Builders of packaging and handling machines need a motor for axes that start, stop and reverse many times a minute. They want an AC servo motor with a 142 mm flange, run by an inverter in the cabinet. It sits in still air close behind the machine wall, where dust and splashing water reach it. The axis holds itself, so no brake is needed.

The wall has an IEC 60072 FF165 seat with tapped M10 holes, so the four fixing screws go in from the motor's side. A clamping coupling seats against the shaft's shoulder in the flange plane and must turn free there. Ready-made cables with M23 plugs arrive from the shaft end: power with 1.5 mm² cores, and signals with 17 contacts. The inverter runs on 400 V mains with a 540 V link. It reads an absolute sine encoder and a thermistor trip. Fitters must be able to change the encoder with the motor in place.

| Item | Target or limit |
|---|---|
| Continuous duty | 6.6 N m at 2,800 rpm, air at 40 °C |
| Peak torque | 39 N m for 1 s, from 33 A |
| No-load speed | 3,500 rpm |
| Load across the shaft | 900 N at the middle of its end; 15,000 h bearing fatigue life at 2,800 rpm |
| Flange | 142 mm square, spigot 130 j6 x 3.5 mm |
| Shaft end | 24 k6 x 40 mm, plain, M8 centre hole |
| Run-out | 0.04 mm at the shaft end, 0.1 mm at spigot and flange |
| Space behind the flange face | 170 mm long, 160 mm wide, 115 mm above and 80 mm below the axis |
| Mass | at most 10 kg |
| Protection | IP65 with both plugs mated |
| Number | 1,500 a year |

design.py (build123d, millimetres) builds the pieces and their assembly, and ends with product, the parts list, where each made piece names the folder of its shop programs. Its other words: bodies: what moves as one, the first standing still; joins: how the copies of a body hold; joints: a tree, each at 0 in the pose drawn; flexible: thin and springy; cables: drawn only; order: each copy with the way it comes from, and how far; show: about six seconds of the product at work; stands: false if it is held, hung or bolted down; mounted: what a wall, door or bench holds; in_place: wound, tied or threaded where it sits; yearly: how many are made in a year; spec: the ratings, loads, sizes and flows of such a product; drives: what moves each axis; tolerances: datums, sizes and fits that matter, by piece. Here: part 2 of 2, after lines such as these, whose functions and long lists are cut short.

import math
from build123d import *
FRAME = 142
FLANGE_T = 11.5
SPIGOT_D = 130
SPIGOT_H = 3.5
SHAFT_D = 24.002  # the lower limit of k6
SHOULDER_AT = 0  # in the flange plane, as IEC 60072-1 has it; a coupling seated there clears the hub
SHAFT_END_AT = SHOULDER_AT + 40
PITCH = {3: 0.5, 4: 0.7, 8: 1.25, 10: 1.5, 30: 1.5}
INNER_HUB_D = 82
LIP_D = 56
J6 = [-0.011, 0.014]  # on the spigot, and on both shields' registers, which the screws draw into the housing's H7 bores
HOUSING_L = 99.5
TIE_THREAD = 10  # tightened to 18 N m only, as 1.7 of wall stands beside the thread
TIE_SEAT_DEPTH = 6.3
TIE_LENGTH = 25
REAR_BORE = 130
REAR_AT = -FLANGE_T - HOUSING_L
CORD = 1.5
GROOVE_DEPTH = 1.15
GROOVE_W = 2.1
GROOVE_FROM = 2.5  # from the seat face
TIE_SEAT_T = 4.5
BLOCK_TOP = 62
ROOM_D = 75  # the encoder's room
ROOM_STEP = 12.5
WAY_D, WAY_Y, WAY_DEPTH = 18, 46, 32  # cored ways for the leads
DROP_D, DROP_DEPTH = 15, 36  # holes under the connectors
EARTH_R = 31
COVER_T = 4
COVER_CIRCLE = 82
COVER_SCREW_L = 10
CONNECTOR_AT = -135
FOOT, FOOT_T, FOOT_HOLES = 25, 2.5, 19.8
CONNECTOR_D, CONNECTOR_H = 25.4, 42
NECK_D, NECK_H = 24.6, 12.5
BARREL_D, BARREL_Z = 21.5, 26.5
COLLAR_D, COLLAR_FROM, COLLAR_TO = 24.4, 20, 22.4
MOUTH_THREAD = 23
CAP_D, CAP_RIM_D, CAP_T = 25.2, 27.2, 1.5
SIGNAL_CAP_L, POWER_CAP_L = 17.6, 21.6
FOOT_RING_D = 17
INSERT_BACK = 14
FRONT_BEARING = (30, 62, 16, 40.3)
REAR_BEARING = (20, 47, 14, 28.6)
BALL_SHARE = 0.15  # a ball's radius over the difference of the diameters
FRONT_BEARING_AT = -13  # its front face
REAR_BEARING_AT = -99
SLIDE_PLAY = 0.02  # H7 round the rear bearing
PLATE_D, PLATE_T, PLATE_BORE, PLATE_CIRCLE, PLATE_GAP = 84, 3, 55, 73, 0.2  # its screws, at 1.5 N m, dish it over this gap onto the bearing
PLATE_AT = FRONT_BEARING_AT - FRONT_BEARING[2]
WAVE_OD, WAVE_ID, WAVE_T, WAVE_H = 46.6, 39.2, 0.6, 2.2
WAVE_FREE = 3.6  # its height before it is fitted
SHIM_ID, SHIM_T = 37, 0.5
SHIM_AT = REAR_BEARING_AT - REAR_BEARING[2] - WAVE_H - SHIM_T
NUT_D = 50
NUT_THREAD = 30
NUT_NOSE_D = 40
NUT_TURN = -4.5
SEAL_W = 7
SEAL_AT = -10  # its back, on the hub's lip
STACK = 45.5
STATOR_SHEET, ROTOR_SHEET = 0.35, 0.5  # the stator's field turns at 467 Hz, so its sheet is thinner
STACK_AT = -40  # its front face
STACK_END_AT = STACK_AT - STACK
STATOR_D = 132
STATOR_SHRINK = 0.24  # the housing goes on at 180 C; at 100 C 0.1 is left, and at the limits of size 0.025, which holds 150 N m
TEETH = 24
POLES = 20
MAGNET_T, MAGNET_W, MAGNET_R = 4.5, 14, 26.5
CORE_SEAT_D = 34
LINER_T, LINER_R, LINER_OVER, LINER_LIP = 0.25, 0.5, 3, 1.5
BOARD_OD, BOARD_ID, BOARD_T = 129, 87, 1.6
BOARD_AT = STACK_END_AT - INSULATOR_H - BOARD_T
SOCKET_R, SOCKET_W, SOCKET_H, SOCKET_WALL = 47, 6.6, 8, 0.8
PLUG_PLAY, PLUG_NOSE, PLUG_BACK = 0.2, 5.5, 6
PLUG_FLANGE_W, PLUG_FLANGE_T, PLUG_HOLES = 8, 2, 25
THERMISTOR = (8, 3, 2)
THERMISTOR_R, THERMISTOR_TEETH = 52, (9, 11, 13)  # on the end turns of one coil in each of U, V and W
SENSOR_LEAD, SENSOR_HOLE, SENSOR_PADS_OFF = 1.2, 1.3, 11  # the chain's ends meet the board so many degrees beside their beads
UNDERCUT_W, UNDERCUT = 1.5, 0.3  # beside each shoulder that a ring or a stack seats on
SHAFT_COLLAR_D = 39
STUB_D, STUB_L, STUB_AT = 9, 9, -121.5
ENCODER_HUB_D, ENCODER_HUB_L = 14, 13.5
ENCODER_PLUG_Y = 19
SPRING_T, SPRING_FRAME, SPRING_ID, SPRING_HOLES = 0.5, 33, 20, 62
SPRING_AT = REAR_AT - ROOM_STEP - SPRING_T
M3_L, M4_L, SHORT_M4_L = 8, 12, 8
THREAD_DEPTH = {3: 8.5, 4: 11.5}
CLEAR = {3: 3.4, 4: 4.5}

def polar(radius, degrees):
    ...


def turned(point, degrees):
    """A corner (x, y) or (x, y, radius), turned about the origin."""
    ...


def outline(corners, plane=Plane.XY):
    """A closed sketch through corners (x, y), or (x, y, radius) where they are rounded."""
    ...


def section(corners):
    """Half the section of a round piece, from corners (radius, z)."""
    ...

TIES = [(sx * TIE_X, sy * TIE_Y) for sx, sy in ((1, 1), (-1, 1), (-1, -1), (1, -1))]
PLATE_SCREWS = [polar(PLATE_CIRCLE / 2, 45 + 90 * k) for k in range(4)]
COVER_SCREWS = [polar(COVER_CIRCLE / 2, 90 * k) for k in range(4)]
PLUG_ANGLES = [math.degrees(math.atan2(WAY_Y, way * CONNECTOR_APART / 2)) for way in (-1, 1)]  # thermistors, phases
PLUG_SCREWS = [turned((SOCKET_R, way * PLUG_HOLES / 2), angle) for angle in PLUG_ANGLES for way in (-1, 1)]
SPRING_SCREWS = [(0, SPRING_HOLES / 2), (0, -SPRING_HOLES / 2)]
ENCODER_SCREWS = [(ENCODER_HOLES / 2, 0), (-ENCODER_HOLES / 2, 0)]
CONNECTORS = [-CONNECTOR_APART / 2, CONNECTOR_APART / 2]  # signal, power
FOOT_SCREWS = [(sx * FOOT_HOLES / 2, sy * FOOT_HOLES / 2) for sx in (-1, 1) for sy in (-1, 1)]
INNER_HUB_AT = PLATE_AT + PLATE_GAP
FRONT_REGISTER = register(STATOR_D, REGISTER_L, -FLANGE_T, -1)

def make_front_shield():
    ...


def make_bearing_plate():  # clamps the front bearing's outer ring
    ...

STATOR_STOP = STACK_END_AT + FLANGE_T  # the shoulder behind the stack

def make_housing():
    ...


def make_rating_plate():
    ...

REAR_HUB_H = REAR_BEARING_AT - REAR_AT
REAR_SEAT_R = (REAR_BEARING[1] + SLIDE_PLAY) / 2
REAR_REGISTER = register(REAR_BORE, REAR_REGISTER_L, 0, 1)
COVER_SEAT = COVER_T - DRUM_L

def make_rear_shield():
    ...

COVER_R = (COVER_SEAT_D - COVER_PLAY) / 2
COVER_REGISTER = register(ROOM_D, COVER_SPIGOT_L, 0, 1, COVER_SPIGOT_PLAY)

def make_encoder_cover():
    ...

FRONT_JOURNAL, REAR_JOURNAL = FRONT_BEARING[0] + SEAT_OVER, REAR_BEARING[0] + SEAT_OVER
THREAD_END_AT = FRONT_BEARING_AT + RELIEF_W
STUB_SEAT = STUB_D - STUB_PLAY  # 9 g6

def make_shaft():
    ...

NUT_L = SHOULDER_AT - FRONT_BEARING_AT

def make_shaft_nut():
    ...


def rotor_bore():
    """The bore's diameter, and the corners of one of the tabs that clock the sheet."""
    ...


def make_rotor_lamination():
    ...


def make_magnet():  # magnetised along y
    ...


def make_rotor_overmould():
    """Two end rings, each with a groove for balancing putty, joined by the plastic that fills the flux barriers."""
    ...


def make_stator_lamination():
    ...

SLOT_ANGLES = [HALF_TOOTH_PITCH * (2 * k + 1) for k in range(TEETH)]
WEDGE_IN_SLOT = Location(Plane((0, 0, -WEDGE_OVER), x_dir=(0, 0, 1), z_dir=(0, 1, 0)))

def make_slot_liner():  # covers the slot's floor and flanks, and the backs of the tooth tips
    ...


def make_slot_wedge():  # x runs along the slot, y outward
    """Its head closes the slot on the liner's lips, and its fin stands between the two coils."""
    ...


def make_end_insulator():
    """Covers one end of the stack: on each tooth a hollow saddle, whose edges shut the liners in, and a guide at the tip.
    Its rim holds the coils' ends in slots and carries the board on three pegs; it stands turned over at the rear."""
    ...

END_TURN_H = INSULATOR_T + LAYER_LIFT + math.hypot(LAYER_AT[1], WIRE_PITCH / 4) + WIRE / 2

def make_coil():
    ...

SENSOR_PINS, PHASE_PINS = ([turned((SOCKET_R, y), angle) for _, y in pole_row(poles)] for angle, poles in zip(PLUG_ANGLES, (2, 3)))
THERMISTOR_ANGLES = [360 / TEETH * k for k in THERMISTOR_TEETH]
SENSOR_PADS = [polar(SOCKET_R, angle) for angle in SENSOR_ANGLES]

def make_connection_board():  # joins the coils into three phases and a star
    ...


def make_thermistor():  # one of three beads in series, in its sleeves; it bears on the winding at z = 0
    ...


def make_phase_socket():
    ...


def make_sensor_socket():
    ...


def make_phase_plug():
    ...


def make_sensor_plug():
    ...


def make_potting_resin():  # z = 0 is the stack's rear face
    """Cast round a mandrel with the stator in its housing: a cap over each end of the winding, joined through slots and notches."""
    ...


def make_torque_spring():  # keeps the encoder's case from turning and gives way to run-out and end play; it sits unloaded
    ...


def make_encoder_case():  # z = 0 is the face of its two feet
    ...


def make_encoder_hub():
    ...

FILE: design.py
# ---------------------------------------------------------------- connectors


def connector(cap_length, pins):
    """An M23 angled receptacle that stands on z = 0 and opens toward +x; pins are (y, z, diameter) about the mouth's middle."""
    mouth, axis = COLLAR_TO + cap_length - CAP_T, Plane.YZ.shift_origin((0, 0, BARREL_Z))
    seam = [(2.8, NECK_H - 1), (6.3, 36.3, 4), (CONNECTOR_D, 36.3), (CONNECTOR_D, NECK_H - 1)]
    with BuildPart() as front:  # the back shell stands proud of the body along its seam
        revolve(section([(NECK_D / 2, 0), (CONNECTOR_D, 0), (CONNECTOR_D, CONNECTOR_H), (NECK_D / 2, CONNECTOR_H)]), Axis.Z)
        extrude(outline(seam, Plane.XZ), CONNECTOR_D, both=True, mode=Mode.INTERSECT)
    with BuildPart() as body:
        revolve(section([(0, FOOT_T), (NECK_D / 2, FOOT_T), (NECK_D / 2, NECK_H), (CONNECTOR_D / 2, NECK_H), (CONNECTOR_D / 2, CONNECTOR_H, 1.2), (0, CONNECTOR_H)]), Axis.Z)
        add(front.part, mode=Mode.SUBTRACT)
        with Locations(*[(x, y, FOOT_T) for x, y in FOOT_SCREWS]):  # room for the screws
            Cylinder(3.1, NECK_H - FOOT_T, align=(Align.CENTER, Align.CENTER, Align.MIN), mode=Mode.SUBTRACT)
        with BuildSketch():
            RectangleRounded(FOOT, FOOT, 2.5)
        extrude(amount=FOOT_T)
        with Locations((-12.5, 0, 14.7)):  # latch of the back shell
            Box(5, 9, 11)
        with Locations((12.5, 0, 11)):  # rib under the barrel
            Box(5, 4, 14)
        with Locations((-0.2, -NECK_D / 2, 9.3), (-0.2, NECK_D / 2, 9.3)):  # windows of the shell's hooks
            Box(6, 2, 1.2, mode=Mode.SUBTRACT)
        for d, start, end in ((BARREL_D, 0, COLLAR_FROM), (COLLAR_D, COLLAR_FROM, COLLAR_TO), (MOUTH_THREAD, COLLAR_TO, mouth)):
            with BuildSketch(axis.offset(start)):
                Circle(d / 2)
            extrude(amount=end - start)
        with Locations(*[(COLLAR_FROM - 1.5, way * BARREL_D / 2, BARREL_Z) for way in (-1, 1)]):  # nubs beside the collar
            Box(3, 1.6, 1.8)
        revolve(section([(0, 0), (DROP_D / 2, 0), (DROP_D / 2, NECK_H), (10, NECK_H + 3), (10, CONNECTOR_H - 4), (0, CONNECTOR_H - 4)]), Axis.Z, mode=Mode.SUBTRACT)
        with BuildSketch(axis):
            Circle(8.5)
        extrude(amount=INSERT_BACK, mode=Mode.SUBTRACT)
        with BuildSketch(axis.offset(mouth)):
            Circle(10)
            for y, z, d in pins:
                with Locations((y, z)):
                    Circle(d / 2, mode=Mode.SUBTRACT)
        extrude(amount=-10, mode=Mode.SUBTRACT)
        with BuildSketch(axis.offset(mouth)):
            Circle(10)
        extrude(amount=-3, mode=Mode.SUBTRACT)
        with BuildSketch():
            Circle(FOOT_RING_D / 2 + GROOVE_W - 0.3)
            Circle(FOOT_RING_D / 2 - 0.3, mode=Mode.SUBTRACT)
        extrude(amount=GROOVE_DEPTH, mode=Mode.SUBTRACT)
        with Locations(*[(x, y, FOOT_T) for x, y in FOOT_SCREWS]):
            Cylinder(CLEAR[3] / 2, FOOT_T, align=(Align.CENTER, Align.CENTER, Align.MAX), mode=Mode.SUBTRACT)
    return body.part


def make_signal_connector():
    return connector(SIGNAL_CAP_L, [(0, 0, 1), *[(*polar(3.3, 72 * k), 1) for k in range(5)], *[(*polar(6.5, 360 / 11 * k), 1) for k in range(11)]])


def make_power_connector():
    return connector(POWER_CAP_L, [*[(*polar(5.5, a), 2) for a in (120, 180, 240)], (0, 0, 2), *[(*polar(6, a), 1) for a in (-60, -20, 20, 60)]])


def cap(length, bead):
    """A push-on dust cap, open at z = 0, with a bead of that height round its mouth."""
    r, rim = CAP_D / 2, CAP_RIM_D / 2
    mouth = [(r + bead, 0), (r + bead, 2), (r, 2.5)] if bead else [(r - 0.4, 0), (r, 0.4)]
    with BuildPart() as piece:
        revolve(section([(MOUTH_THREAD / 2, 0), *mouth, (r, length - CAP_T - 1), (rim, length - CAP_T), (rim, length, 0.4), (1.3, length), (0, length - 0.5),
                         (0, length - CAP_T), (MOUTH_THREAD / 2, length - CAP_T)]), Axis.Z)
    return piece.part


def make_signal_cap():
    return cap(SIGNAL_CAP_L, 0)


def make_power_cap():
    return cap(POWER_CAP_L, 0.7)


# ---------------------------------------------------------------- standard parts


def inner_ring(bore, outside, width, shoulder):
    r = bore / 2
    with BuildPart() as ring:
        revolve(section([(r + 0.6, 0), (shoulder / 2, 0), (shoulder / 2, width), (r + 0.6, width), (r, width - 0.6), (r, 0.6)]), Axis.Z)
        with Locations((0, 0, width / 2)):
            Torus((bore + outside) / 4, BALL_SHARE * (outside - bore) + 0.02, mode=Mode.SUBTRACT)
    return ring.part


def outer_ring(bore, outside, width, shoulder):
    """With the balls and both seals, which lie 0.4 under the faces."""
    r, seal, face = outside / 2, shoulder / 2 + 0.1, outside / 2 - (shoulder - bore) / 2 + 0.5
    with BuildPart() as ring:
        revolve(section([(seal, 0.4), (face, 0.4), (face, 0), (r - 0.6, 0), (r, 0.6), (r, width - 0.6), (r - 0.6, width), (face, width), (face, width - 0.4), (seal, width - 0.4)]), Axis.Z)
        with Locations((0, 0, width / 2)):
            Torus((bore + outside) / 4, BALL_SHARE * (outside - bore))
    return ring.part


def make_front_bearing_inner_ring():
    return inner_ring(*FRONT_BEARING)


def make_front_bearing_outer_ring():
    return outer_ring(*FRONT_BEARING)


def make_rear_bearing_inner_ring():
    return inner_ring(*REAR_BEARING)


def make_rear_bearing_outer_ring():
    return outer_ring(*REAR_BEARING)


def make_shaft_seal():
    """Its back lies on z = 0; the open side with the lip looks out of the hub."""
    r, out = NUT_D / 2, FRONT_BEARING[1] / 2
    with BuildPart() as seal:
        revolve(section([(out - 0.4, 0), (out, 0.8), (out, SEAL_W), (out - 1, SEAL_W), (out - 1.2, 1.5), (r + 1.9, 1.5), (r + 1.7, 3), (r + 2.2, 4.2), (r + 2, 5.6), (r + 1.1, 5.6),
                         (r, 4.5), (r + 1, 2), (r + 1.2, 0)]), Axis.Z)
    return seal.part


def make_wave_spring():
    rise = (WAVE_H - WAVE_T) / 2
    wave = lambda d: Edge.make_spline([(*polar(d / 2, a), rise + rise * math.cos(math.radians(3 * a))) for a in range(0, 360, 10)], periodic=True)
    with BuildPart() as spring:
        extrude(Face.make_surface_from_curves(wave(WAVE_ID), wave(WAVE_OD)), amount=WAVE_T, dir=(0, 0, 1))
    return spring.part


def make_shim():
    with BuildPart() as shim:
        with BuildSketch():
            Circle(WAVE_OD / 2)
            Circle(SHIM_ID / 2, mode=Mode.SUBTRACT)
        extrude(amount=SHIM_T)
    return shim.part


def o_ring(bore):
    with BuildPart() as ring:
        Torus((bore + CORD) / 2, CORD / 2)
    return ring.part


def make_front_o_ring():
    return o_ring(STATOR_D - 2 * CORD)


def make_rear_o_ring():
    return o_ring(REAR_BORE - 2 * CORD)


def make_cover_o_ring():
    return o_ring(ROOM_D - 2 * CORD)


def make_connector_o_ring():
    return o_ring(FOOT_RING_D)


def screw(d, length, head, key, socket):
    """A socket screw: head is the half section of its head, from the shank to the top face."""
    tip = min(0.12 * d, 0.6)
    with BuildPart() as piece:
        revolve(section([(0, -length), (d / 2 - tip, -length), (d / 2, tip - length), *head, (0, head[-1][1])]), Axis.Z)
        with BuildSketch(Plane.XY.offset(head[-1][1])):
            RegularPolygon(key / 2, 6, major_radius=False, rotation=30)
        extrude(amount=-socket, mode=Mode.SUBTRACT)
    return piece.part


def make_front_screw():  # DIN 7984 M10
    return screw(TIE_THREAD, TIE_LENGTH, [(5, 0), (8, 0), (8, 5.5), (7.5, 6)], 7, 4.5)


def make_rear_screw():  # ISO 4762 M10
    return screw(TIE_THREAD, TIE_LENGTH, [(5, 0), (8, 0), (8, 9), (7.1, 10)], 8, 5.5)


def make_m4_screw(length=M4_L):  # ISO 4762 M4
    return screw(4, length, [(2, 0), (3.5, 0), (3.5, 3.6), (3.15, 4)], 3, 2.2)


def make_earth_screw():  # M4 with a captive toothed washer, which bears at z = 0
    return screw(4, SHORT_M4_L - 0.5, [(2, 0), (4, 0), (4, 0.5), (3.5, 0.5), (3.5, 4.1), (3.15, 4.5)], 3, 2.2)


def make_m3_screw():  # ISO 7380 M3
    return screw(3, M3_L, [(1.5, 0), (2.85, 0), (2.85, 0.25), (2.6, 0.66), (2, 1.25), (1.25, 1.65)], 2, 1)


def make_cover_screw():  # ISO 10642 M3
    return screw(3, COVER_SCREW_L, [(1.5, -1.86), (3.36, 0)], 2, 1.3)


LUG_W, LUG_T, LUG_L, LUG_TUBE, LUG_BARREL = 8, 1.6, 14, 4.2, 7
LUG_TURN = 100


def make_earth_lug():
    with BuildPart() as lug:
        with BuildSketch():
            Circle(LUG_W / 2)
            Rectangle(LUG_L - LUG_BARREL + 1, LUG_TUBE - 0.4, align=(Align.MIN, Align.CENTER))
            Circle(4.3 / 2, mode=Mode.SUBTRACT)
        extrude(amount=LUG_T)
        with BuildSketch(Plane.YZ.offset(LUG_L)):
            with Locations((0, LUG_TUBE / 2 + 0.1)):
                Circle(LUG_TUBE / 2)
        extrude(amount=-LUG_BARREL)
    return lug.part


# ---------------------------------------------------------------- places

AXIS_Z = FRAME / 2
MOTOR = Location(Plane((0, 0, AXIS_Z), x_dir=(0, 1, 0), z_dir=(1, 0, 0)))
BACKWARD = Rot(180, 0, 0)
PAD_Z = AXIS_Z + BLOCK_TOP
RING_AT = GROOVE_FROM + GROOVE_W / 2
COVER_AT = REAR_AT + COVER_SEAT


def at(station, x=0, y=0, turn=0):
    """The place of a round piece: its station along the shaft, x across and y up from the axis, and its turn."""
    return MOTOR * Pos(x, y, station) * Rot(0, 0, turn)


def plug_place(station, k):
    return at(station, *polar(SOCKET_R, PLUG_ANGLES[k]), PLUG_ANGLES[k])


def stacked(sheet):
    """The stations of a stack's sheets, from the front."""
    return [STACK_AT - sheet * (k + 1) for k in range(round(STACK / sheet))]


def point(station, x, y):
    return [station, x, AXIS_Z + y]


if __name__ == "__main__":
    stator_sheet, rotor_sheet, magnet = make_stator_lamination(), make_rotor_lamination(), make_magnet()
    liner, wedge, insulator, coil = make_slot_liner(), make_slot_wedge(), make_end_insulator(), make_coil()
    front_screw, rear_screw, m4, m3, cover_screw = make_front_screw(), make_rear_screw(), make_m4_screw(), make_m3_screw(), make_cover_screw()
    short_m4, foot_ring, thermistor = make_m4_screw(SHORT_M4_L), make_connector_o_ring(), make_thermistor()
    cap_at = CONNECTOR_AT + COLLAR_TO

    assembly = Compound(children=[
        at(-FLANGE_T) * make_housing(),  # Housing-1
        at(0) * make_front_shield(),  # Front shield-1
        at(REAR_AT) * make_rear_shield(),  # Rear shield-1
        at(COVER_AT) * make_encoder_cover(),  # Encoder cover-1
        at(-FLANGE_T - HOUSING_L / 2, FRAME / 2) * Rot(0, 90, 0) * make_rating_plate(),  # Rating plate-1
        *[at(-TIE_SEAT_DEPTH, x, y) * front_screw for x, y in TIES],  # Front screw
        *[at(REAR_AT - TIE_SEAT_T, x, y) * BACKWARD * rear_screw for x, y in TIES],  # Rear screw
        *[at(COVER_AT - COVER_T + 0.04, x, y) * BACKWARD * cover_screw for x, y in COVER_SCREWS],  # Cover screw
        at(-FLANGE_T - RING_AT) * make_front_o_ring(),  # Front O-ring-1
        at(REAR_AT + RING_AT) * make_rear_o_ring(),  # Rear O-ring-1
        at(COVER_AT + RING_AT) * make_cover_o_ring(),  # Cover O-ring-1
        *[at(z) * stator_sheet for z in stacked(STATOR_SHEET)],  # Stator lamination
        *[at(STACK_END_AT - LINER_OVER, turn=angle) * liner for angle in SLOT_ANGLES],  # Slot liner
        *[at(STACK_END_AT, turn=angle) * WEDGE_IN_SLOT * wedge for angle in SLOT_ANGLES],  # Slot wedge
        at(STACK_AT) * insulator,  # End insulator-1
        at(STACK_END_AT) * BACKWARD * insulator,  # End insulator-2
        *[at(STACK_END_AT, turn=360 / TEETH * k) * coil for k in range(TEETH)],  # Coil
        *[at(STACK_END_AT - END_TURN_H, *polar(THERMISTOR_R, angle), angle) * thermistor for angle in THERMISTOR_ANGLES],  # Thermistor
        at(BOARD_AT) * make_connection_board(),  # Connection board-1
        plug_place(BOARD_AT, 0) * make_sensor_socket(),  # Sensor socket-1
        plug_place(BOARD_AT, 1) * make_phase_socket(),  # Phase socket-1
        at(STACK_END_AT) * make_potting_resin(),  # Potting resin-1
        plug_place(REAR_AT, 0) * make_sensor_plug(),  # Sensor plug-1
        plug_place(REAR_AT, 1) * make_phase_plug(),  # Phase plug-1
        *[at(REAR_AT + PLUG_FLANGE_T, x, y) * m3 for x, y in PLUG_SCREWS],  # Plug screw
        at(0) * make_shaft(),  # Shaft-1
        at(FRONT_BEARING_AT, turn=NUT_TURN) * make_shaft_nut(),  # Shaft nut-1
        *[at(z) * rotor_sheet for z in stacked(ROTOR_SHEET)],  # Rotor lamination
        *[at(STACK_END_AT, *polar(MAGNET_R, 360 / POLES * k), 360 / POLES * k) * magnet for k in range(POLES)],  # Magnet
        at(STACK_END_AT) * make_rotor_overmould(),  # Rotor overmould-1
        at(PLATE_AT) * make_front_bearing_inner_ring(),  # Front bearing inner ring-1
        at(PLATE_AT) * make_front_bearing_outer_ring(),  # Front bearing outer ring-1
        at(PLATE_AT - PLATE_T) * make_bearing_plate(),  # Bearing plate-1
        *[at(PLATE_AT - PLATE_T, x, y) * BACKWARD * m4 for x, y in PLATE_SCREWS],  # Plate screw
        at(SEAL_AT) * make_shaft_seal(),  # Shaft seal-1
        at(REAR_BEARING_AT - REAR_BEARING[2]) * make_rear_bearing_inner_ring(),  # Rear bearing inner ring-1
        at(REAR_BEARING_AT - REAR_BEARING[2]) * make_rear_bearing_outer_ring(),  # Rear bearing outer ring-1
        at(SHIM_AT + SHIM_T) * make_wave_spring(),  # Wave spring-1
        at(SHIM_AT) * make_shim(),  # Shim-1
        at(SPRING_AT) * make_torque_spring(),  # Torque spring-1
        at(SPRING_AT) * make_encoder_case(),  # Encoder case-1
        at(STUB_AT) * make_encoder_hub(),  # Encoder hub-1
        at(STUB_AT - ENCODER_HUB_L) * BACKWARD * m4,  # Encoder screw-1
        *[at(SPRING_AT + SPRING_T, x, y) * m3 for x, y in ENCODER_SCREWS],  # Case screw
        *[at(SPRING_AT, x, y) * BACKWARD * short_m4 for x, y in SPRING_SCREWS],  # Spring screw
        at(REAR_AT - ROOM_STEP, EARTH_R, 0, LUG_TURN) * BACKWARD * make_earth_lug(),  # Earth lug-1
        at(REAR_AT - ROOM_STEP - LUG_T, EARTH_R) * BACKWARD * make_earth_screw(),  # Earth screw-1
        Location((CONNECTOR_AT, CONNECTORS[0], PAD_Z)) * make_signal_connector(),  # Signal connector-1
        Location((CONNECTOR_AT, CONNECTORS[1], PAD_Z)) * make_power_connector(),  # Power connector-1
        *[Location((CONNECTOR_AT, y, PAD_Z + GROOVE_DEPTH / 2)) * foot_ring for y in CONNECTORS],  # Connector O-ring
        *[Location((CONNECTOR_AT + dx, y + dy, PAD_Z + FOOT_T)) * m3 for y in CONNECTORS for dx, dy in FOOT_SCREWS],  # Connector screw
        at(cap_at, CONNECTORS[0], BLOCK_TOP + BARREL_Z) * make_signal_cap(),  # Signal cap-1
        at(cap_at, CONNECTORS[1], BLOCK_TOP + BARREL_Z) * make_power_cap(),  # Power cap-1
    ])


def copies(name, count):
    return [f"{name}-{k + 1}" for k in range(count)]


def thread(d, start, end, male=False):
    return {"male": male, "d": d, "pitch": PITCH[d], "from": list(start), "to": list(end)}


def cable(d, finish, *way):
    """A lead in the frame, through places (station, x, y) with their directions."""
    return {"d": d, "finish": finish, "through": [["frame", point(*place), list(direction)] for place, direction in way]}


FORE, AFT, UP, FAR = (1, 0, 0), (-1, 0, 0), (0, 0, 1), (0, 1, 0)
STATOR_SHEETS, ROTOR_SHEETS = copies("Stator lamination", len(stacked(STATOR_SHEET))), copies("Rotor lamination", len(stacked(ROTOR_SHEET)))
FREE_STATOR_SHEETS, FREE_ROTOR_SHEETS = (math.floor(UNDERCUT_W / sheet) for sheet in (STATOR_SHEET, ROTOR_SHEET))  # these lie over an undercut
COILS, LINERS, WEDGES, MAGNETS = copies("Coil", TEETH), copies("Slot liner", TEETH), copies("Slot wedge", TEETH), copies("Magnet", POLES)
THERMISTORS, SOCKETS = copies("Thermistor", len(THERMISTOR_TEETH)), ["Sensor socket-1", "Phase socket-1"]
FRONT_RINGS = ["Front bearing inner ring-1", "Front bearing outer ring-1"]
REAR_RINGS = ["Rear bearing inner ring-1", "Rear bearing outer ring-1"]
BEARING_6206 = "ball bearing 6206-2RS C3, 30 x 62 x 16, polyurea grease for 160 C"
BEARING_6204 = "ball bearing 6204-2RS C3, 20 x 47 x 14, polyurea grease for 160 C"
ENCODER = "absolute sine encoder, 48 mm, blind hollow shaft 9 mm, 5 V 0.1 A"
CONTACT_Y, CONTACT_AT, BEND = BLOCK_TOP + BARREL_Z, CONNECTOR_AT + INSERT_BACK, 8
BLACK = "#26262a paint"


def plug_lead(d, pin, x, finish):
    """From a contact of a plug, along its way and up into the connector."""
    return cable(d, finish, ((REAR_AT - PLUG_BACK, *pin), AFT), ((CONNECTOR_AT + 2, x, WAY_Y + BEND), UP),
                 ((CONNECTOR_AT + 2, x, CONTACT_Y - 2 - BEND), UP), ((CONNECTOR_AT + 2 + BEND, x, CONTACT_Y - 2), FORE), ((CONTACT_AT, x, CONTACT_Y - 2), FORE))


def thermistor_chain():
    """The leads from the board through the three beads and back to it."""
    level, aside = STACK_END_AT - END_TURN_H - THERMISTOR[2] / 2, THERMISTOR[1] / 4

    def bead(angle, way):
        return (level, *turned((THERMISTOR_R, -way * aside), angle)), (0, *polar(way, angle))

    def lane(angle):
        return (level, *polar(SOCKET_R, angle)), (0, *polar(1, angle + 90))
    first, *_, last = THERMISTOR_ANGLES
    half = SENSOR_PADS_OFF * 2 / 3
    ways = [[((BOARD_AT + BOARD_T, *SENSOR_PADS[0]), FORE), lane(first - half), bead(first, 1)],
            *[[bead(a, -1), lane(a + half), lane(b - half), bead(b, 1)] for a, b in zip(THERMISTOR_ANGLES, THERMISTOR_ANGLES[1:])],
            [bead(last, -1), lane(last + half), ((BOARD_AT + BOARD_T, *SENSOR_PADS[1]), AFT)]]
    return [cable(SENSOR_LEAD, "yellow plastic", *way) for way in ways]


LUG_WAY = polar(1, LUG_TURN)
LUG_END = (REAR_AT - ROOM_STEP - LUG_TUBE / 2, EARTH_R + LUG_L * LUG_WAY[0], LUG_L * LUG_WAY[1])


def gland(corners, size=J6):
    """The tolerances of a centring spigot and of its O-ring groove's floor."""
    (floor, start), (_, end), (r, land), (_, edge) = corners[2:6]
    return [{"at": [r, 0, (land + edge) / 2], "size": size, "ra": 1.6}, {"at": [floor, 0, (start + end) / 2], "size": "h9", "position": 0.05, "ra": 1.6}]


product = {
    "name": "AC servo motor",
    "yearly": 1500,
    "pieces": {
        "Housing": {"folder": "housing", "material": "aluminium 6063-T6", "finish": BLACK},
        "Front shield": {"folder": "front_shield", "material": "aluminium A356", "finish": "aluminium"},
        "Rear shield": {"folder": "rear_shield", "material": "aluminium A356", "finish": BLACK},
        "Encoder cover": {"folder": "encoder_cover", "material": "aluminium A356", "finish": BLACK},
        "Rating plate": {"folder": "rating_plate", "material": "PET", "finish": "silver plastic"},
        "Bearing plate": {"folder": "bearing_plate", "material": "steel C45", "finish": "zinc steel"},
        "Stator lamination": {"folder": "stator_lamination", "material": "electrical steel M270-35A", "finish": "steel"},
        "Slot liner": {"folder": "slot_liner", "material": "PET", "finish": "#f1ead2 plastic", "flexible": True},  # class F laminate of polyester film and fleece
        "Slot wedge": {"folder": "slot_wedge", "material": "PPS-GF40", "finish": "#e6dcb8 plastic"},
        "End insulator": {"folder": "end_insulator", "material": "PPS-GF40", "finish": "#e6dcb8 plastic"},
        "Coil": {"folder": "coil", "material": "copper", "finish": "copper", "flexible": True},  # enamelled wire
        "Connection board": {"folder": "connection_board", "material": "FR4", "finish": "green plastic"},
        "Shaft": {"folder": "shaft", "material": "steel C45", "finish": "bright steel",
                  "threads": [thread(NUT_THREAD, (0, 0, SHOULDER_AT), (0, 0, THREAD_END_AT), male=True)]},
        "Shaft nut": {"folder": "shaft_nut", "material": "alloy steel 42CrMo4", "finish": "bright steel", "threads": [thread(NUT_THREAD, (0, 0, 0), (0, 0, NUT_L))]},
        "Rotor lamination": {"folder": "rotor_lamination", "material": "electrical steel M400-50A", "finish": "steel"},
        "Rotor overmould": {"folder": "rotor_overmould", "material": "PBT-GF30", "finish": "#6b5335 plastic"},
        "Torque spring": {"folder": "torque_spring", "material": "stainless spring steel 301", "finish": "stainless steel", "flexible": True},
        # No fixture saturates spokes this deep in the iron, so the blocks come magnetised. They bear 180 C, and see 110 C at most in the mould and on the way onto the shaft
        "Magnet": {"bought": f"block magnet NdFeB N42UH, {STACK} x {MAGNET_W} x {MAGNET_T}, nickel plated, magnetised through its thickness, north face marked",
                   "material": "neodymium", "finish": "nickel", "grams": 21.5},
        "Thermistor": {"bought": "triple PTC thermistor 140 C, DIN 44082, beads and leads with reinforced insulation, 4 kV", "material": "ceramic", "finish": "blue plastic", "grams": 0.4},
        "Potting resin": {"bought": "epoxy casting resin, filled, class F, 0.8 W/mK", "material": "epoxy resin", "finish": "#3a2a22 plastic", "grams": 300},
        "Phase socket": {"bought": "keyed blind-mate board socket, sealed for potting, 3 poles, 5.7 pitch, 600 V 30 A", "material": "PPS-GF40", "finish": "black plastic", "grams": 2.5},
        "Sensor socket": {"bought": "keyed blind-mate board socket, sealed for potting, 2 poles, 5.7 pitch, 600 V", "material": "PPS-GF40", "finish": "black plastic", "grams": 1.7},
        "Phase plug": {"bought": "keyed blind-mate flange plug, floating, crimp contacts, 3 poles, 5.7 pitch, 600 V 30 A", "material": "PPS-GF40", "finish": "black plastic", "grams": 3},
        "Sensor plug": {"bought": "keyed blind-mate flange plug, floating, crimp contacts, 2 poles, 5.7 pitch, 600 V", "material": "PPS-GF40", "finish": "black plastic", "grams": 2.2},
        "Front bearing inner ring": {"bought": BEARING_6206, "material": "bearing steel 100Cr6", "finish": "bright steel", "grams": 60},
        "Front bearing outer ring": {"bought": BEARING_6206, "material": "bearing steel 100Cr6", "finish": "bright steel", "grams": 140},
        "Rear bearing inner ring": {"bought": BEARING_6204, "material": "bearing steel 100Cr6", "finish": "bright steel", "grams": 32},
        "Rear bearing outer ring": {"bought": BEARING_6204, "material": "bearing steel 100Cr6", "finish": "bright steel", "grams": 78},
        "Wave spring": {"bought": f"wave spring washer for bearing 6204, {WAVE_OD} x {WAVE_ID} x {WAVE_T}, {WAVE_FREE} high when free, 90 N at {WAVE_H}",
                        "material": "spring steel", "finish": "bright steel", "grams": 2.3, "flexible": True},
        "Shim": {"bought": "shim ring 37 x 46.6 x 0.5, steel", "material": "spring steel", "finish": "bright steel", "grams": 2.5},
        "Shaft seal": {"bought": "rotary shaft seal 50 x 62 x 7, type A, FKM", "material": "rubber FKM", "finish": "black rubber", "grams": 11},
        "Front O-ring": {"bought": "ORING 129x1.5", "material": "rubber FKM"},
        "Rear O-ring": {"bought": "ORING 127x1.5", "material": "rubber FKM"},
        "Cover O-ring": {"bought": "ORING 72x1.5", "material": "rubber FKM"},
        "Connector O-ring": {"bought": "ORING 17x1.5", "material": "rubber FKM"},
        "Encoder case": {"bought": ENCODER, "material": "aluminium", "finish": "aluminium", "grams": 85,
                         "threads": [thread(3, (x, y, 0), (x, y, -THREAD_DEPTH[3])) for x, y in ENCODER_SCREWS]},
        "Encoder hub": {"bought": ENCODER, "material": "stainless steel", "finish": "bright steel", "grams": 15},
        "Signal connector": {"bought": "M23 angled signal socket, 17 pins, 125 V 9 A, IP67", "material": "zinc die casting", "finish": BLACK, "grams": 95},
        "Power connector": {"bought": "M23 angled power socket, size 1, 3 + PE + 4 pins, 630 V 30 A, IP67", "material": "zinc die casting", "finish": BLACK, "grams": 105},
        "Signal cap": {"bought": "push-on dust cap for M23 signal socket", "material": "LDPE", "finish": "#2c2c30 plastic", "grams": 2},
        "Power cap": {"bought": "push-on dust cap for M23 power socket", "material": "LDPE", "finish": "#2c2c30 plastic", "grams": 2.5},
        "Earth lug": {"bought": "bare ring terminal 2.5 mm2, M4", "material": "copper, tinned", "finish": "tin", "grams": 1.2},
        "Front screw": {"bought": "low-head socket screw DIN 7984 M10x25 with thread lock", "material": "steel", "finish": "zinc steel", "grams": 22,
                        "threads": [thread(TIE_THREAD, (0, 0, 0), (0, 0, -TIE_LENGTH), male=True)]},
        "Rear screw": {"bought": "ISO4762 M10x25 with thread lock", "finish": BLACK},
        "Cover screw": {"bought": "ISO10642 M3x10 with thread lock", "finish": BLACK},
        "Plate screw": {"bought": "ISO4762 M4x12 with thread lock"},
        "Encoder screw": {"bought": "ISO4762 M4x12 with thread lock"},
        "Earth screw": {"bought": "socket screw M4x8 with captive toothed lock washer", "material": "steel", "finish": "zinc steel", "grams": 1.9,
                        "threads": [thread(4, (0, 0, 0), (0, 0, 0.5 - SHORT_M4_L), male=True)]},
        "Spring screw": {"bought": "ISO4762 M4x8 with thread lock"},
        "Case screw": {"bought": "ISO7380 M3x8 with thread lock"},
        "Plug screw": {"bought": "ISO7380 M3x8 with thread lock"},
        "Connector screw": {"bought": "ISO7380 M3x8 with thread lock", "finish": BLACK},
    },
    "bodies": {
        "frame": ["Housing-1"],
        "rotor": ["Shaft-1", "Shaft nut-1", *ROTOR_SHEETS, *MAGNETS, "Rotor overmould-1", FRONT_RINGS[0], REAR_RINGS[0], "Encoder hub-1", "Encoder screw-1"],
    },
    # Both stacks are bonded by the sheets' own varnish; the potting resin glues the winding's parts to each other and to the housing.
    # The stacks are shrunk in place
    "joins": [
        *[[a, b, "glue"] for stack in (STATOR_SHEETS, ROTOR_SHEETS) for a, b in zip(stack, stack[1:])],
        *[[sheet, "Housing-1", "press"] for sheet in STATOR_SHEETS[:-FREE_STATOR_SHEETS]],
        *[[sheet, "Shaft-1", "press"] for sheet in ROTOR_SHEETS[FREE_ROTOR_SHEETS:]],
        *[["Rotor overmould-1", piece, "overmould"] for piece in (*ROTOR_SHEETS, *MAGNETS)],
        ["End insulator-1", STATOR_SHEETS[0], "glue"],
        ["End insulator-2", STATOR_SHEETS[-1], "glue"],
        *[[piece, "End insulator-2", "glue"] for piece in (*LINERS, "Connection board-1")],
        *[[piece, "Connection board-1", "solder"] for piece in COILS],
        *[[piece, "Connection board-1", "solder"] for piece in SOCKETS],
        *[[bead, COILS[k], "glue"] for bead, k in zip(THERMISTORS, THERMISTOR_TEETH)],
        *[[piece, "Potting resin-1", "glue"] for piece in ("Housing-1", "End insulator-1", "End insulator-2", "Connection board-1", *WEDGES, *COILS, *THERMISTORS)],
        ["Shaft nut-1", "Shaft-1", "glue"],  # thread lock, which also seals the thread under the shaft seal
        [FRONT_RINGS[0], "Shaft-1", "press"],
        [REAR_RINGS[0], "Shaft-1", "press"],
        ["Shaft seal-1", "Front shield-1", "press"],
        ["Signal cap-1", "Signal connector-1", "press"],
        ["Power cap-1", "Power connector-1", "press"],
        ["Rating plate-1", "Housing-1", "glue"],
    ],
    "joints": [{"name": "shaft", "type": "hinge", "on": "frame", "moves": "rotor", "at": [0, 0, AXIS_Z], "axis": [1, 0, 0]}],
    "drives": [{"joint": "shaft", "by": [STATOR_SHEETS[0], ROTOR_SHEETS[0]], "rated": 6.6, "peak": 39, "speed": 3500 * 6, "brake": False}],

    # Supply: an inverter outside the motor, which also holds the fuses, the stop circuit and the current limit.
    # Power: 3 x 400 V from its 540 V link; 4.4 A rated, 7.3 A at rest, 33 A for a second.
    #   Power connector (30 A) -> leads U, V, W (1.5 mm2) -> phase plug and socket (30 A) -> connection board -> 8 coils a phase, in star.
    #   U is red, V blue and W black; fed in that order they turn the shaft clockwise, seen from its end (IEC 60034-8).
    #   Its earth pin -> green-yellow lead (1.5 mm2) -> earth lug and screw in the rear shield -> bare seat faces -> housing and flange.
    # Feedback: 5 V, 0.1 A from the inverter's encoder input.
    #   Signal connector -> screened cable (supply, sine, cosine, data) -> plug on the encoder.
    #   The inverter's thermal trip -> two of its pins -> sensor plug and socket -> three thermistors in series, one on each phase.
    #   That circuit has reinforced insulation: double sleeves on beads and leads, and 6 to the phases' copper on the board.
    "cables": [
        *[plug_lead(2.4, pin, CONNECTORS[1] + x, finish) for pin, x, finish in zip(PHASE_PINS, (2.8, 0, -2.8), ("black plastic", "blue plastic", "red plastic"))],
        cable(2.4, "#9bbf1e plastic", (LUG_END, (0, *LUG_WAY)), ((CONNECTOR_AT - 3, CONNECTORS[1] + 2, WAY_Y - 4), UP), ((CONNECTOR_AT - 3, CONNECTORS[1], CONTACT_Y - 10), UP),
              ((CONNECTOR_AT + BEND, CONNECTORS[1], CONTACT_Y + 1), FORE), ((CONTACT_AT, CONNECTORS[1], CONTACT_Y + 1), FORE)),
        cable(4, "grey plastic", ((CONNECTOR_AT - 1, CONNECTORS[0], ENCODER_PLUG_Y), UP), ((CONNECTOR_AT - 1, CONNECTORS[0], CONTACT_Y - 12), UP),
              ((CONTACT_AT - 2, CONNECTORS[0], CONTACT_Y + 1), FORE), ((CONTACT_AT, CONNECTORS[0], CONTACT_Y + 1), FORE)),
        *[plug_lead(SENSOR_LEAD, pin, CONNECTORS[0] + x, "yellow plastic") for pin, x in zip(SENSOR_PINS, (3.2, -3.2))],
        *thermistor_chain(),
    ],
    "order": [
        {"group": "board", "steps": [
            {"put": ["Connection board-1"]},
            {"put": SOCKETS, "from": AFT, "travel": 10}]},
        {"group": "stator", "steps": [
            {"put": [STATOR_SHEETS[-1]]},
            *[{"put": [sheet], "from": FORE, "travel": 10} for sheet in STATOR_SHEETS[-2::-1]],
            {"put": ["End insulator-2"], "from": AFT, "travel": 15},
            {"put": LINERS, "from": FORE, "travel": 55},
            {"put": ["End insulator-1"], "from": FORE, "travel": 15},
            {"put": COILS, "in_place": "wound"},  # the winder presses both ends into the rim's slots; there they are cropped to a point and dip tinned
            {"put": WEDGES, "from": FORE, "travel": 70},
            {"put": THERMISTORS, "from": AFT, "travel": 15},
            {"put": ["@board"], "from": AFT, "travel": 15}]},  # the pegs enter first, then the coils' pointed ends
        {"group": "rotor pack", "steps": [
            {"put": [ROTOR_SHEETS[-1]]},
            *[{"put": [sheet], "from": FORE, "travel": 10} for sheet in ROTOR_SHEETS[-2::-1]],
            {"put": MAGNETS[::2], "from": FORE, "travel": 55},  # pushed from a brass magazine, north face clockwise
            {"put": MAGNETS[1::2], "from": FORE, "travel": 55},  # north face anticlockwise; a Hall probe then checks all poles
            {"put": ["Rotor overmould-1"], "from": FORE, "travel": 55}]},
        {"group": "rotor", "steps": [
            {"put": ["Shaft-1"]},
            {"put": ["@rotor pack"], "from": AFT, "travel": 100},  # warmed to 100 C and pressed; then balanced to G2.5 in two planes, with putty in both grooves
            {"put": REAR_RINGS, "from": AFT, "travel": 40}]},
        {"group": "drive end", "steps": [
            {"put": ["Front shield-1"]},
            {"put": FRONT_RINGS, "from": AFT, "travel": 25},
            {"put": ["Bearing plate-1"], "from": AFT, "travel": 15},
            {"put": copies("Plate screw", 4), "from": AFT, "travel": 20},
            {"put": ["Front O-ring-1"], "from": AFT, "travel": 30},
            {"put": ["Shaft seal-1"], "from": FORE, "travel": 20},
            {"put": ["@rotor"], "from": AFT, "travel": 85},
            {"put": ["Shaft nut-1"], "from": FORE, "travel": 60}]},
        # The rear shield is wired on the bench, where both ends of each way are open; it then plugs onto the stator.
        {"group": "rear end", "steps": [
            {"put": ["Rear shield-1"]},
            {"put": ["Sensor plug-1", "Phase plug-1"], "from": FORE, "travel": 20},
            {"put": copies("Plug screw", 4), "from": FORE, "travel": 20},
            {"put": copies("Connector O-ring", 2), "from": UP, "travel": 20},
            {"put": ["Signal connector-1", "Power connector-1"], "from": UP, "travel": 20},
            *[{"put": [f"Connector screw-{4 * c + k + 1}"], "path": [[0, 0, M3_L + 0.1], [0, math.copysign(4.3, dy), 0], [0, 0, 45]]} for c in range(2) for k, (dx, dy) in enumerate(FOOT_SCREWS)],
            {"put": ["Rear O-ring-1"], "from": FORE, "travel": 20},
            {"put": ["Shim-1"], "from": FORE, "travel": 25},
            {"put": ["Wave spring-1"], "from": FORE, "travel": 25}]},
        {"group": "encoder", "steps": [
            {"put": ["Encoder case-1", "Encoder hub-1"]},
            {"put": ["Torque spring-1"], "from": FORE, "travel": 10},
            {"put": copies("Case screw", 2), "from": FORE, "travel": 15}]},
        {"group": "cover", "steps": [
            {"put": ["Encoder cover-1"]},
            {"put": ["Cover O-ring-1"], "from": FORE, "travel": 20}]},
        {"put": ["Housing-1"]},
        {"put": ["@stator"], "from": FORE, "travel": 100},  # one fixture takes the stack by its notches and the hot housing by its screw holes
        {"put": ["Potting resin-1"], "in_place": "poured"},  # from the rear under vacuum, and cured at 120 C
        {"put": ["@rear end"], "from": AFT, "travel": 40},
        {"put": copies("Rear screw", 4), "from": AFT, "travel": 65},
        {"put": ["@drive end"], "from": FORE, "travel": 130},
        {"put": copies("Front screw", 4), "from": FORE, "travel": 40},
        {"put": ["@encoder"], "from": AFT, "travel": 45},
        {"put": ["Encoder screw-1", *copies("Spring screw", 2)], "from": AFT, "travel": 45},
        {"put": ["Earth lug-1"], "from": AFT, "travel": 40},
        {"put": ["Earth screw-1"], "from": AFT, "travel": 45},
        {"put": ["@cover"], "from": AFT, "travel": 20},
        {"put": copies("Cover screw", 4), "from": AFT, "travel": 20},
        {"put": ["Rating plate-1"], "from": FAR, "travel": 10},
        {"put": ["Signal cap-1", "Power cap-1"], "from": FORE, "travel": 30},
    ],
    "show": [{"move": {"shaft": 90}, "seconds": 0.7}, {"move": {"shaft": 180}, "seconds": 0.7}, {"move": {"shaft": -180}, "seconds": 1.4},
             {"move": {"shaft": 1440}, "seconds": 3.2, "steady": True}],
    # The stator's seat, both registers and both bearing seats set the air gap.
    "tolerances": {
        "Housing": {"general": "ISO 2768-mK", "datums": [[FRAME / 2 - 2, 0, 0], [STATOR_D / 2, 0, STATOR_STOP / 2]],
                    "features": [{"at": [STATOR_D / 2, 0, STATOR_STOP / 2], "size": "H7", "ra": 1.6},
                                 {"at": [REAR_BORE / 2, 0, RING_AT - HOUSING_L], "size": "H7", "position": 0.03, "ra": 1.6}]},
        "Front shield": {"general": "ISO 2768-mK", "datums": [[FRAME / 2 - 2, 0, -FLANGE_T], gland(FRONT_REGISTER)[0]["at"]],
                         "features": [*gland(FRONT_REGISTER),
                                      {"at": [FRONT_BEARING[1] / 2, 0, PLATE_AT + 5], "size": "H7", "position": 0.02, "ra": 0.8},
                                      {"at": [FRONT_BEARING[1] / 2, 0, SEAL_AT + SEAL_W / 2], "size": "H8", "position": 0.05, "ra": 1.6},
                                      {"at": [LIP_D / 2 + 1.5, 0, FRONT_BEARING_AT], "place": 0.025},
                                      {"at": [INNER_HUB_D / 2 - 2, 0, INNER_HUB_AT], "place": 0.025},
                                      {"at": [FRAME / 2 - 2, 0, 0], "place": 0.04},
                                      {"at": [SPIGOT_D / 2, 0, SPIGOT_H / 2], "size": J6, "position": 0.05, "ra": 1.6}]},
        "Rear shield": {"general": "ISO 2768-mK", "datums": [[FRAME / 2 - 2, 0, 0], gland(REAR_REGISTER)[0]["at"]],
                        "features": [*gland(REAR_REGISTER),
                                     {"at": [REAR_SEAT_R, 0, REAR_HUB_H - 5], "size": [-SLIDE_PLAY, 0.005], "position": 0.02, "ra": 0.8},
                                     {"at": [0, -ROOM_D / 2, COVER_SEAT + RING_AT], "size": "H8", "ra": 1.6}]},
        "Encoder cover": {"general": "ISO 2768-mK", "datums": [[*polar(COVER_CIRCLE / 2, 20), 0], gland(COVER_REGISTER)[0]["at"]],
                          "features": [*gland(COVER_REGISTER, "h7"), {"at": [COVER_R, 0, -COVER_T / 2], "size": "h11"}]},
        "Shaft": {"general": "ISO 2768-mK", "datums": [[SHAFT_COLLAR_D / 2 - 1, 0, PLATE_AT], [FRONT_JOURNAL / 2, 0, PLATE_AT + 8]],
                  "features": [{"at": [SHAFT_D / 2, 0, SHAFT_END_AT / 2], "size": [0, 0.013], "position": 0.02, "ra": 0.8},
                               {"at": [FRONT_JOURNAL / 2, 0, PLATE_AT + 8], "size": "h5", "ra": 0.4},
                               {"at": [0, CORE_SEAT_D / 2, STACK_AT - STACK / 2], "size": "h5", "position": 0.01, "ra": 0.8},
                               {"at": [REAR_JOURNAL / 2, 0, REAR_BEARING_AT - 7], "size": "h5", "position": 0.01, "ra": 0.4},
                               {"at": [STUB_SEAT / 2, 0, STUB_AT - STUB_L / 2], "size": "h6", "position": 0.01, "ra": 0.4}]},
        "Shaft nut": {"general": "ISO 2768-mK", "datums": [[NUT_NOSE_D / 2 - 2, 0, 0], [NUT_THREAD / 2, 0, NUT_L / 2]],
                      "features": [{"at": [NUT_D / 2, 0, NUT_L / 2], "size": "h9", "position": 0.05, "ra": 0.4},
                                   {"at": [NUT_NOSE_D / 2, 0, NUT_L], "place": 0.05}]},
        "Stator lamination": {"general": "ISO 2768-fH", "features": [{"at": [*polar((STATOR_D + STATOR_SHRINK) / 2, 45), STATOR_SHEET / 2], "size": [-0.055, 0.055]}]},
        "Rotor lamination": {"general": "ISO 2768-fH", "features": [{"at": [0, rotor_bore()[0] / 2, ROTOR_SHEET / 2], "size": [-0.035, 0.035]}]},
    },
    "stands": False,
    "mounted": ["Front shield-1"],
    "spec": {
        "grams": 8000,
        "size": [193, 142, 175],
        "volts": 400, "watts": 1900, "rpm": 2800,
        "ip": 65,  # with both plugs mated
        "mates": [["Front shield-1", "PCD 165"]],
        "loads": [{"on": "Shaft-1", "newtons": 900, "way": [0, 0, -1], "at": [SHAFT_END_AT / 2, 0, AXIS_Z]}, {"joint": "shaft", "newton_metres": 39}],
    },
}
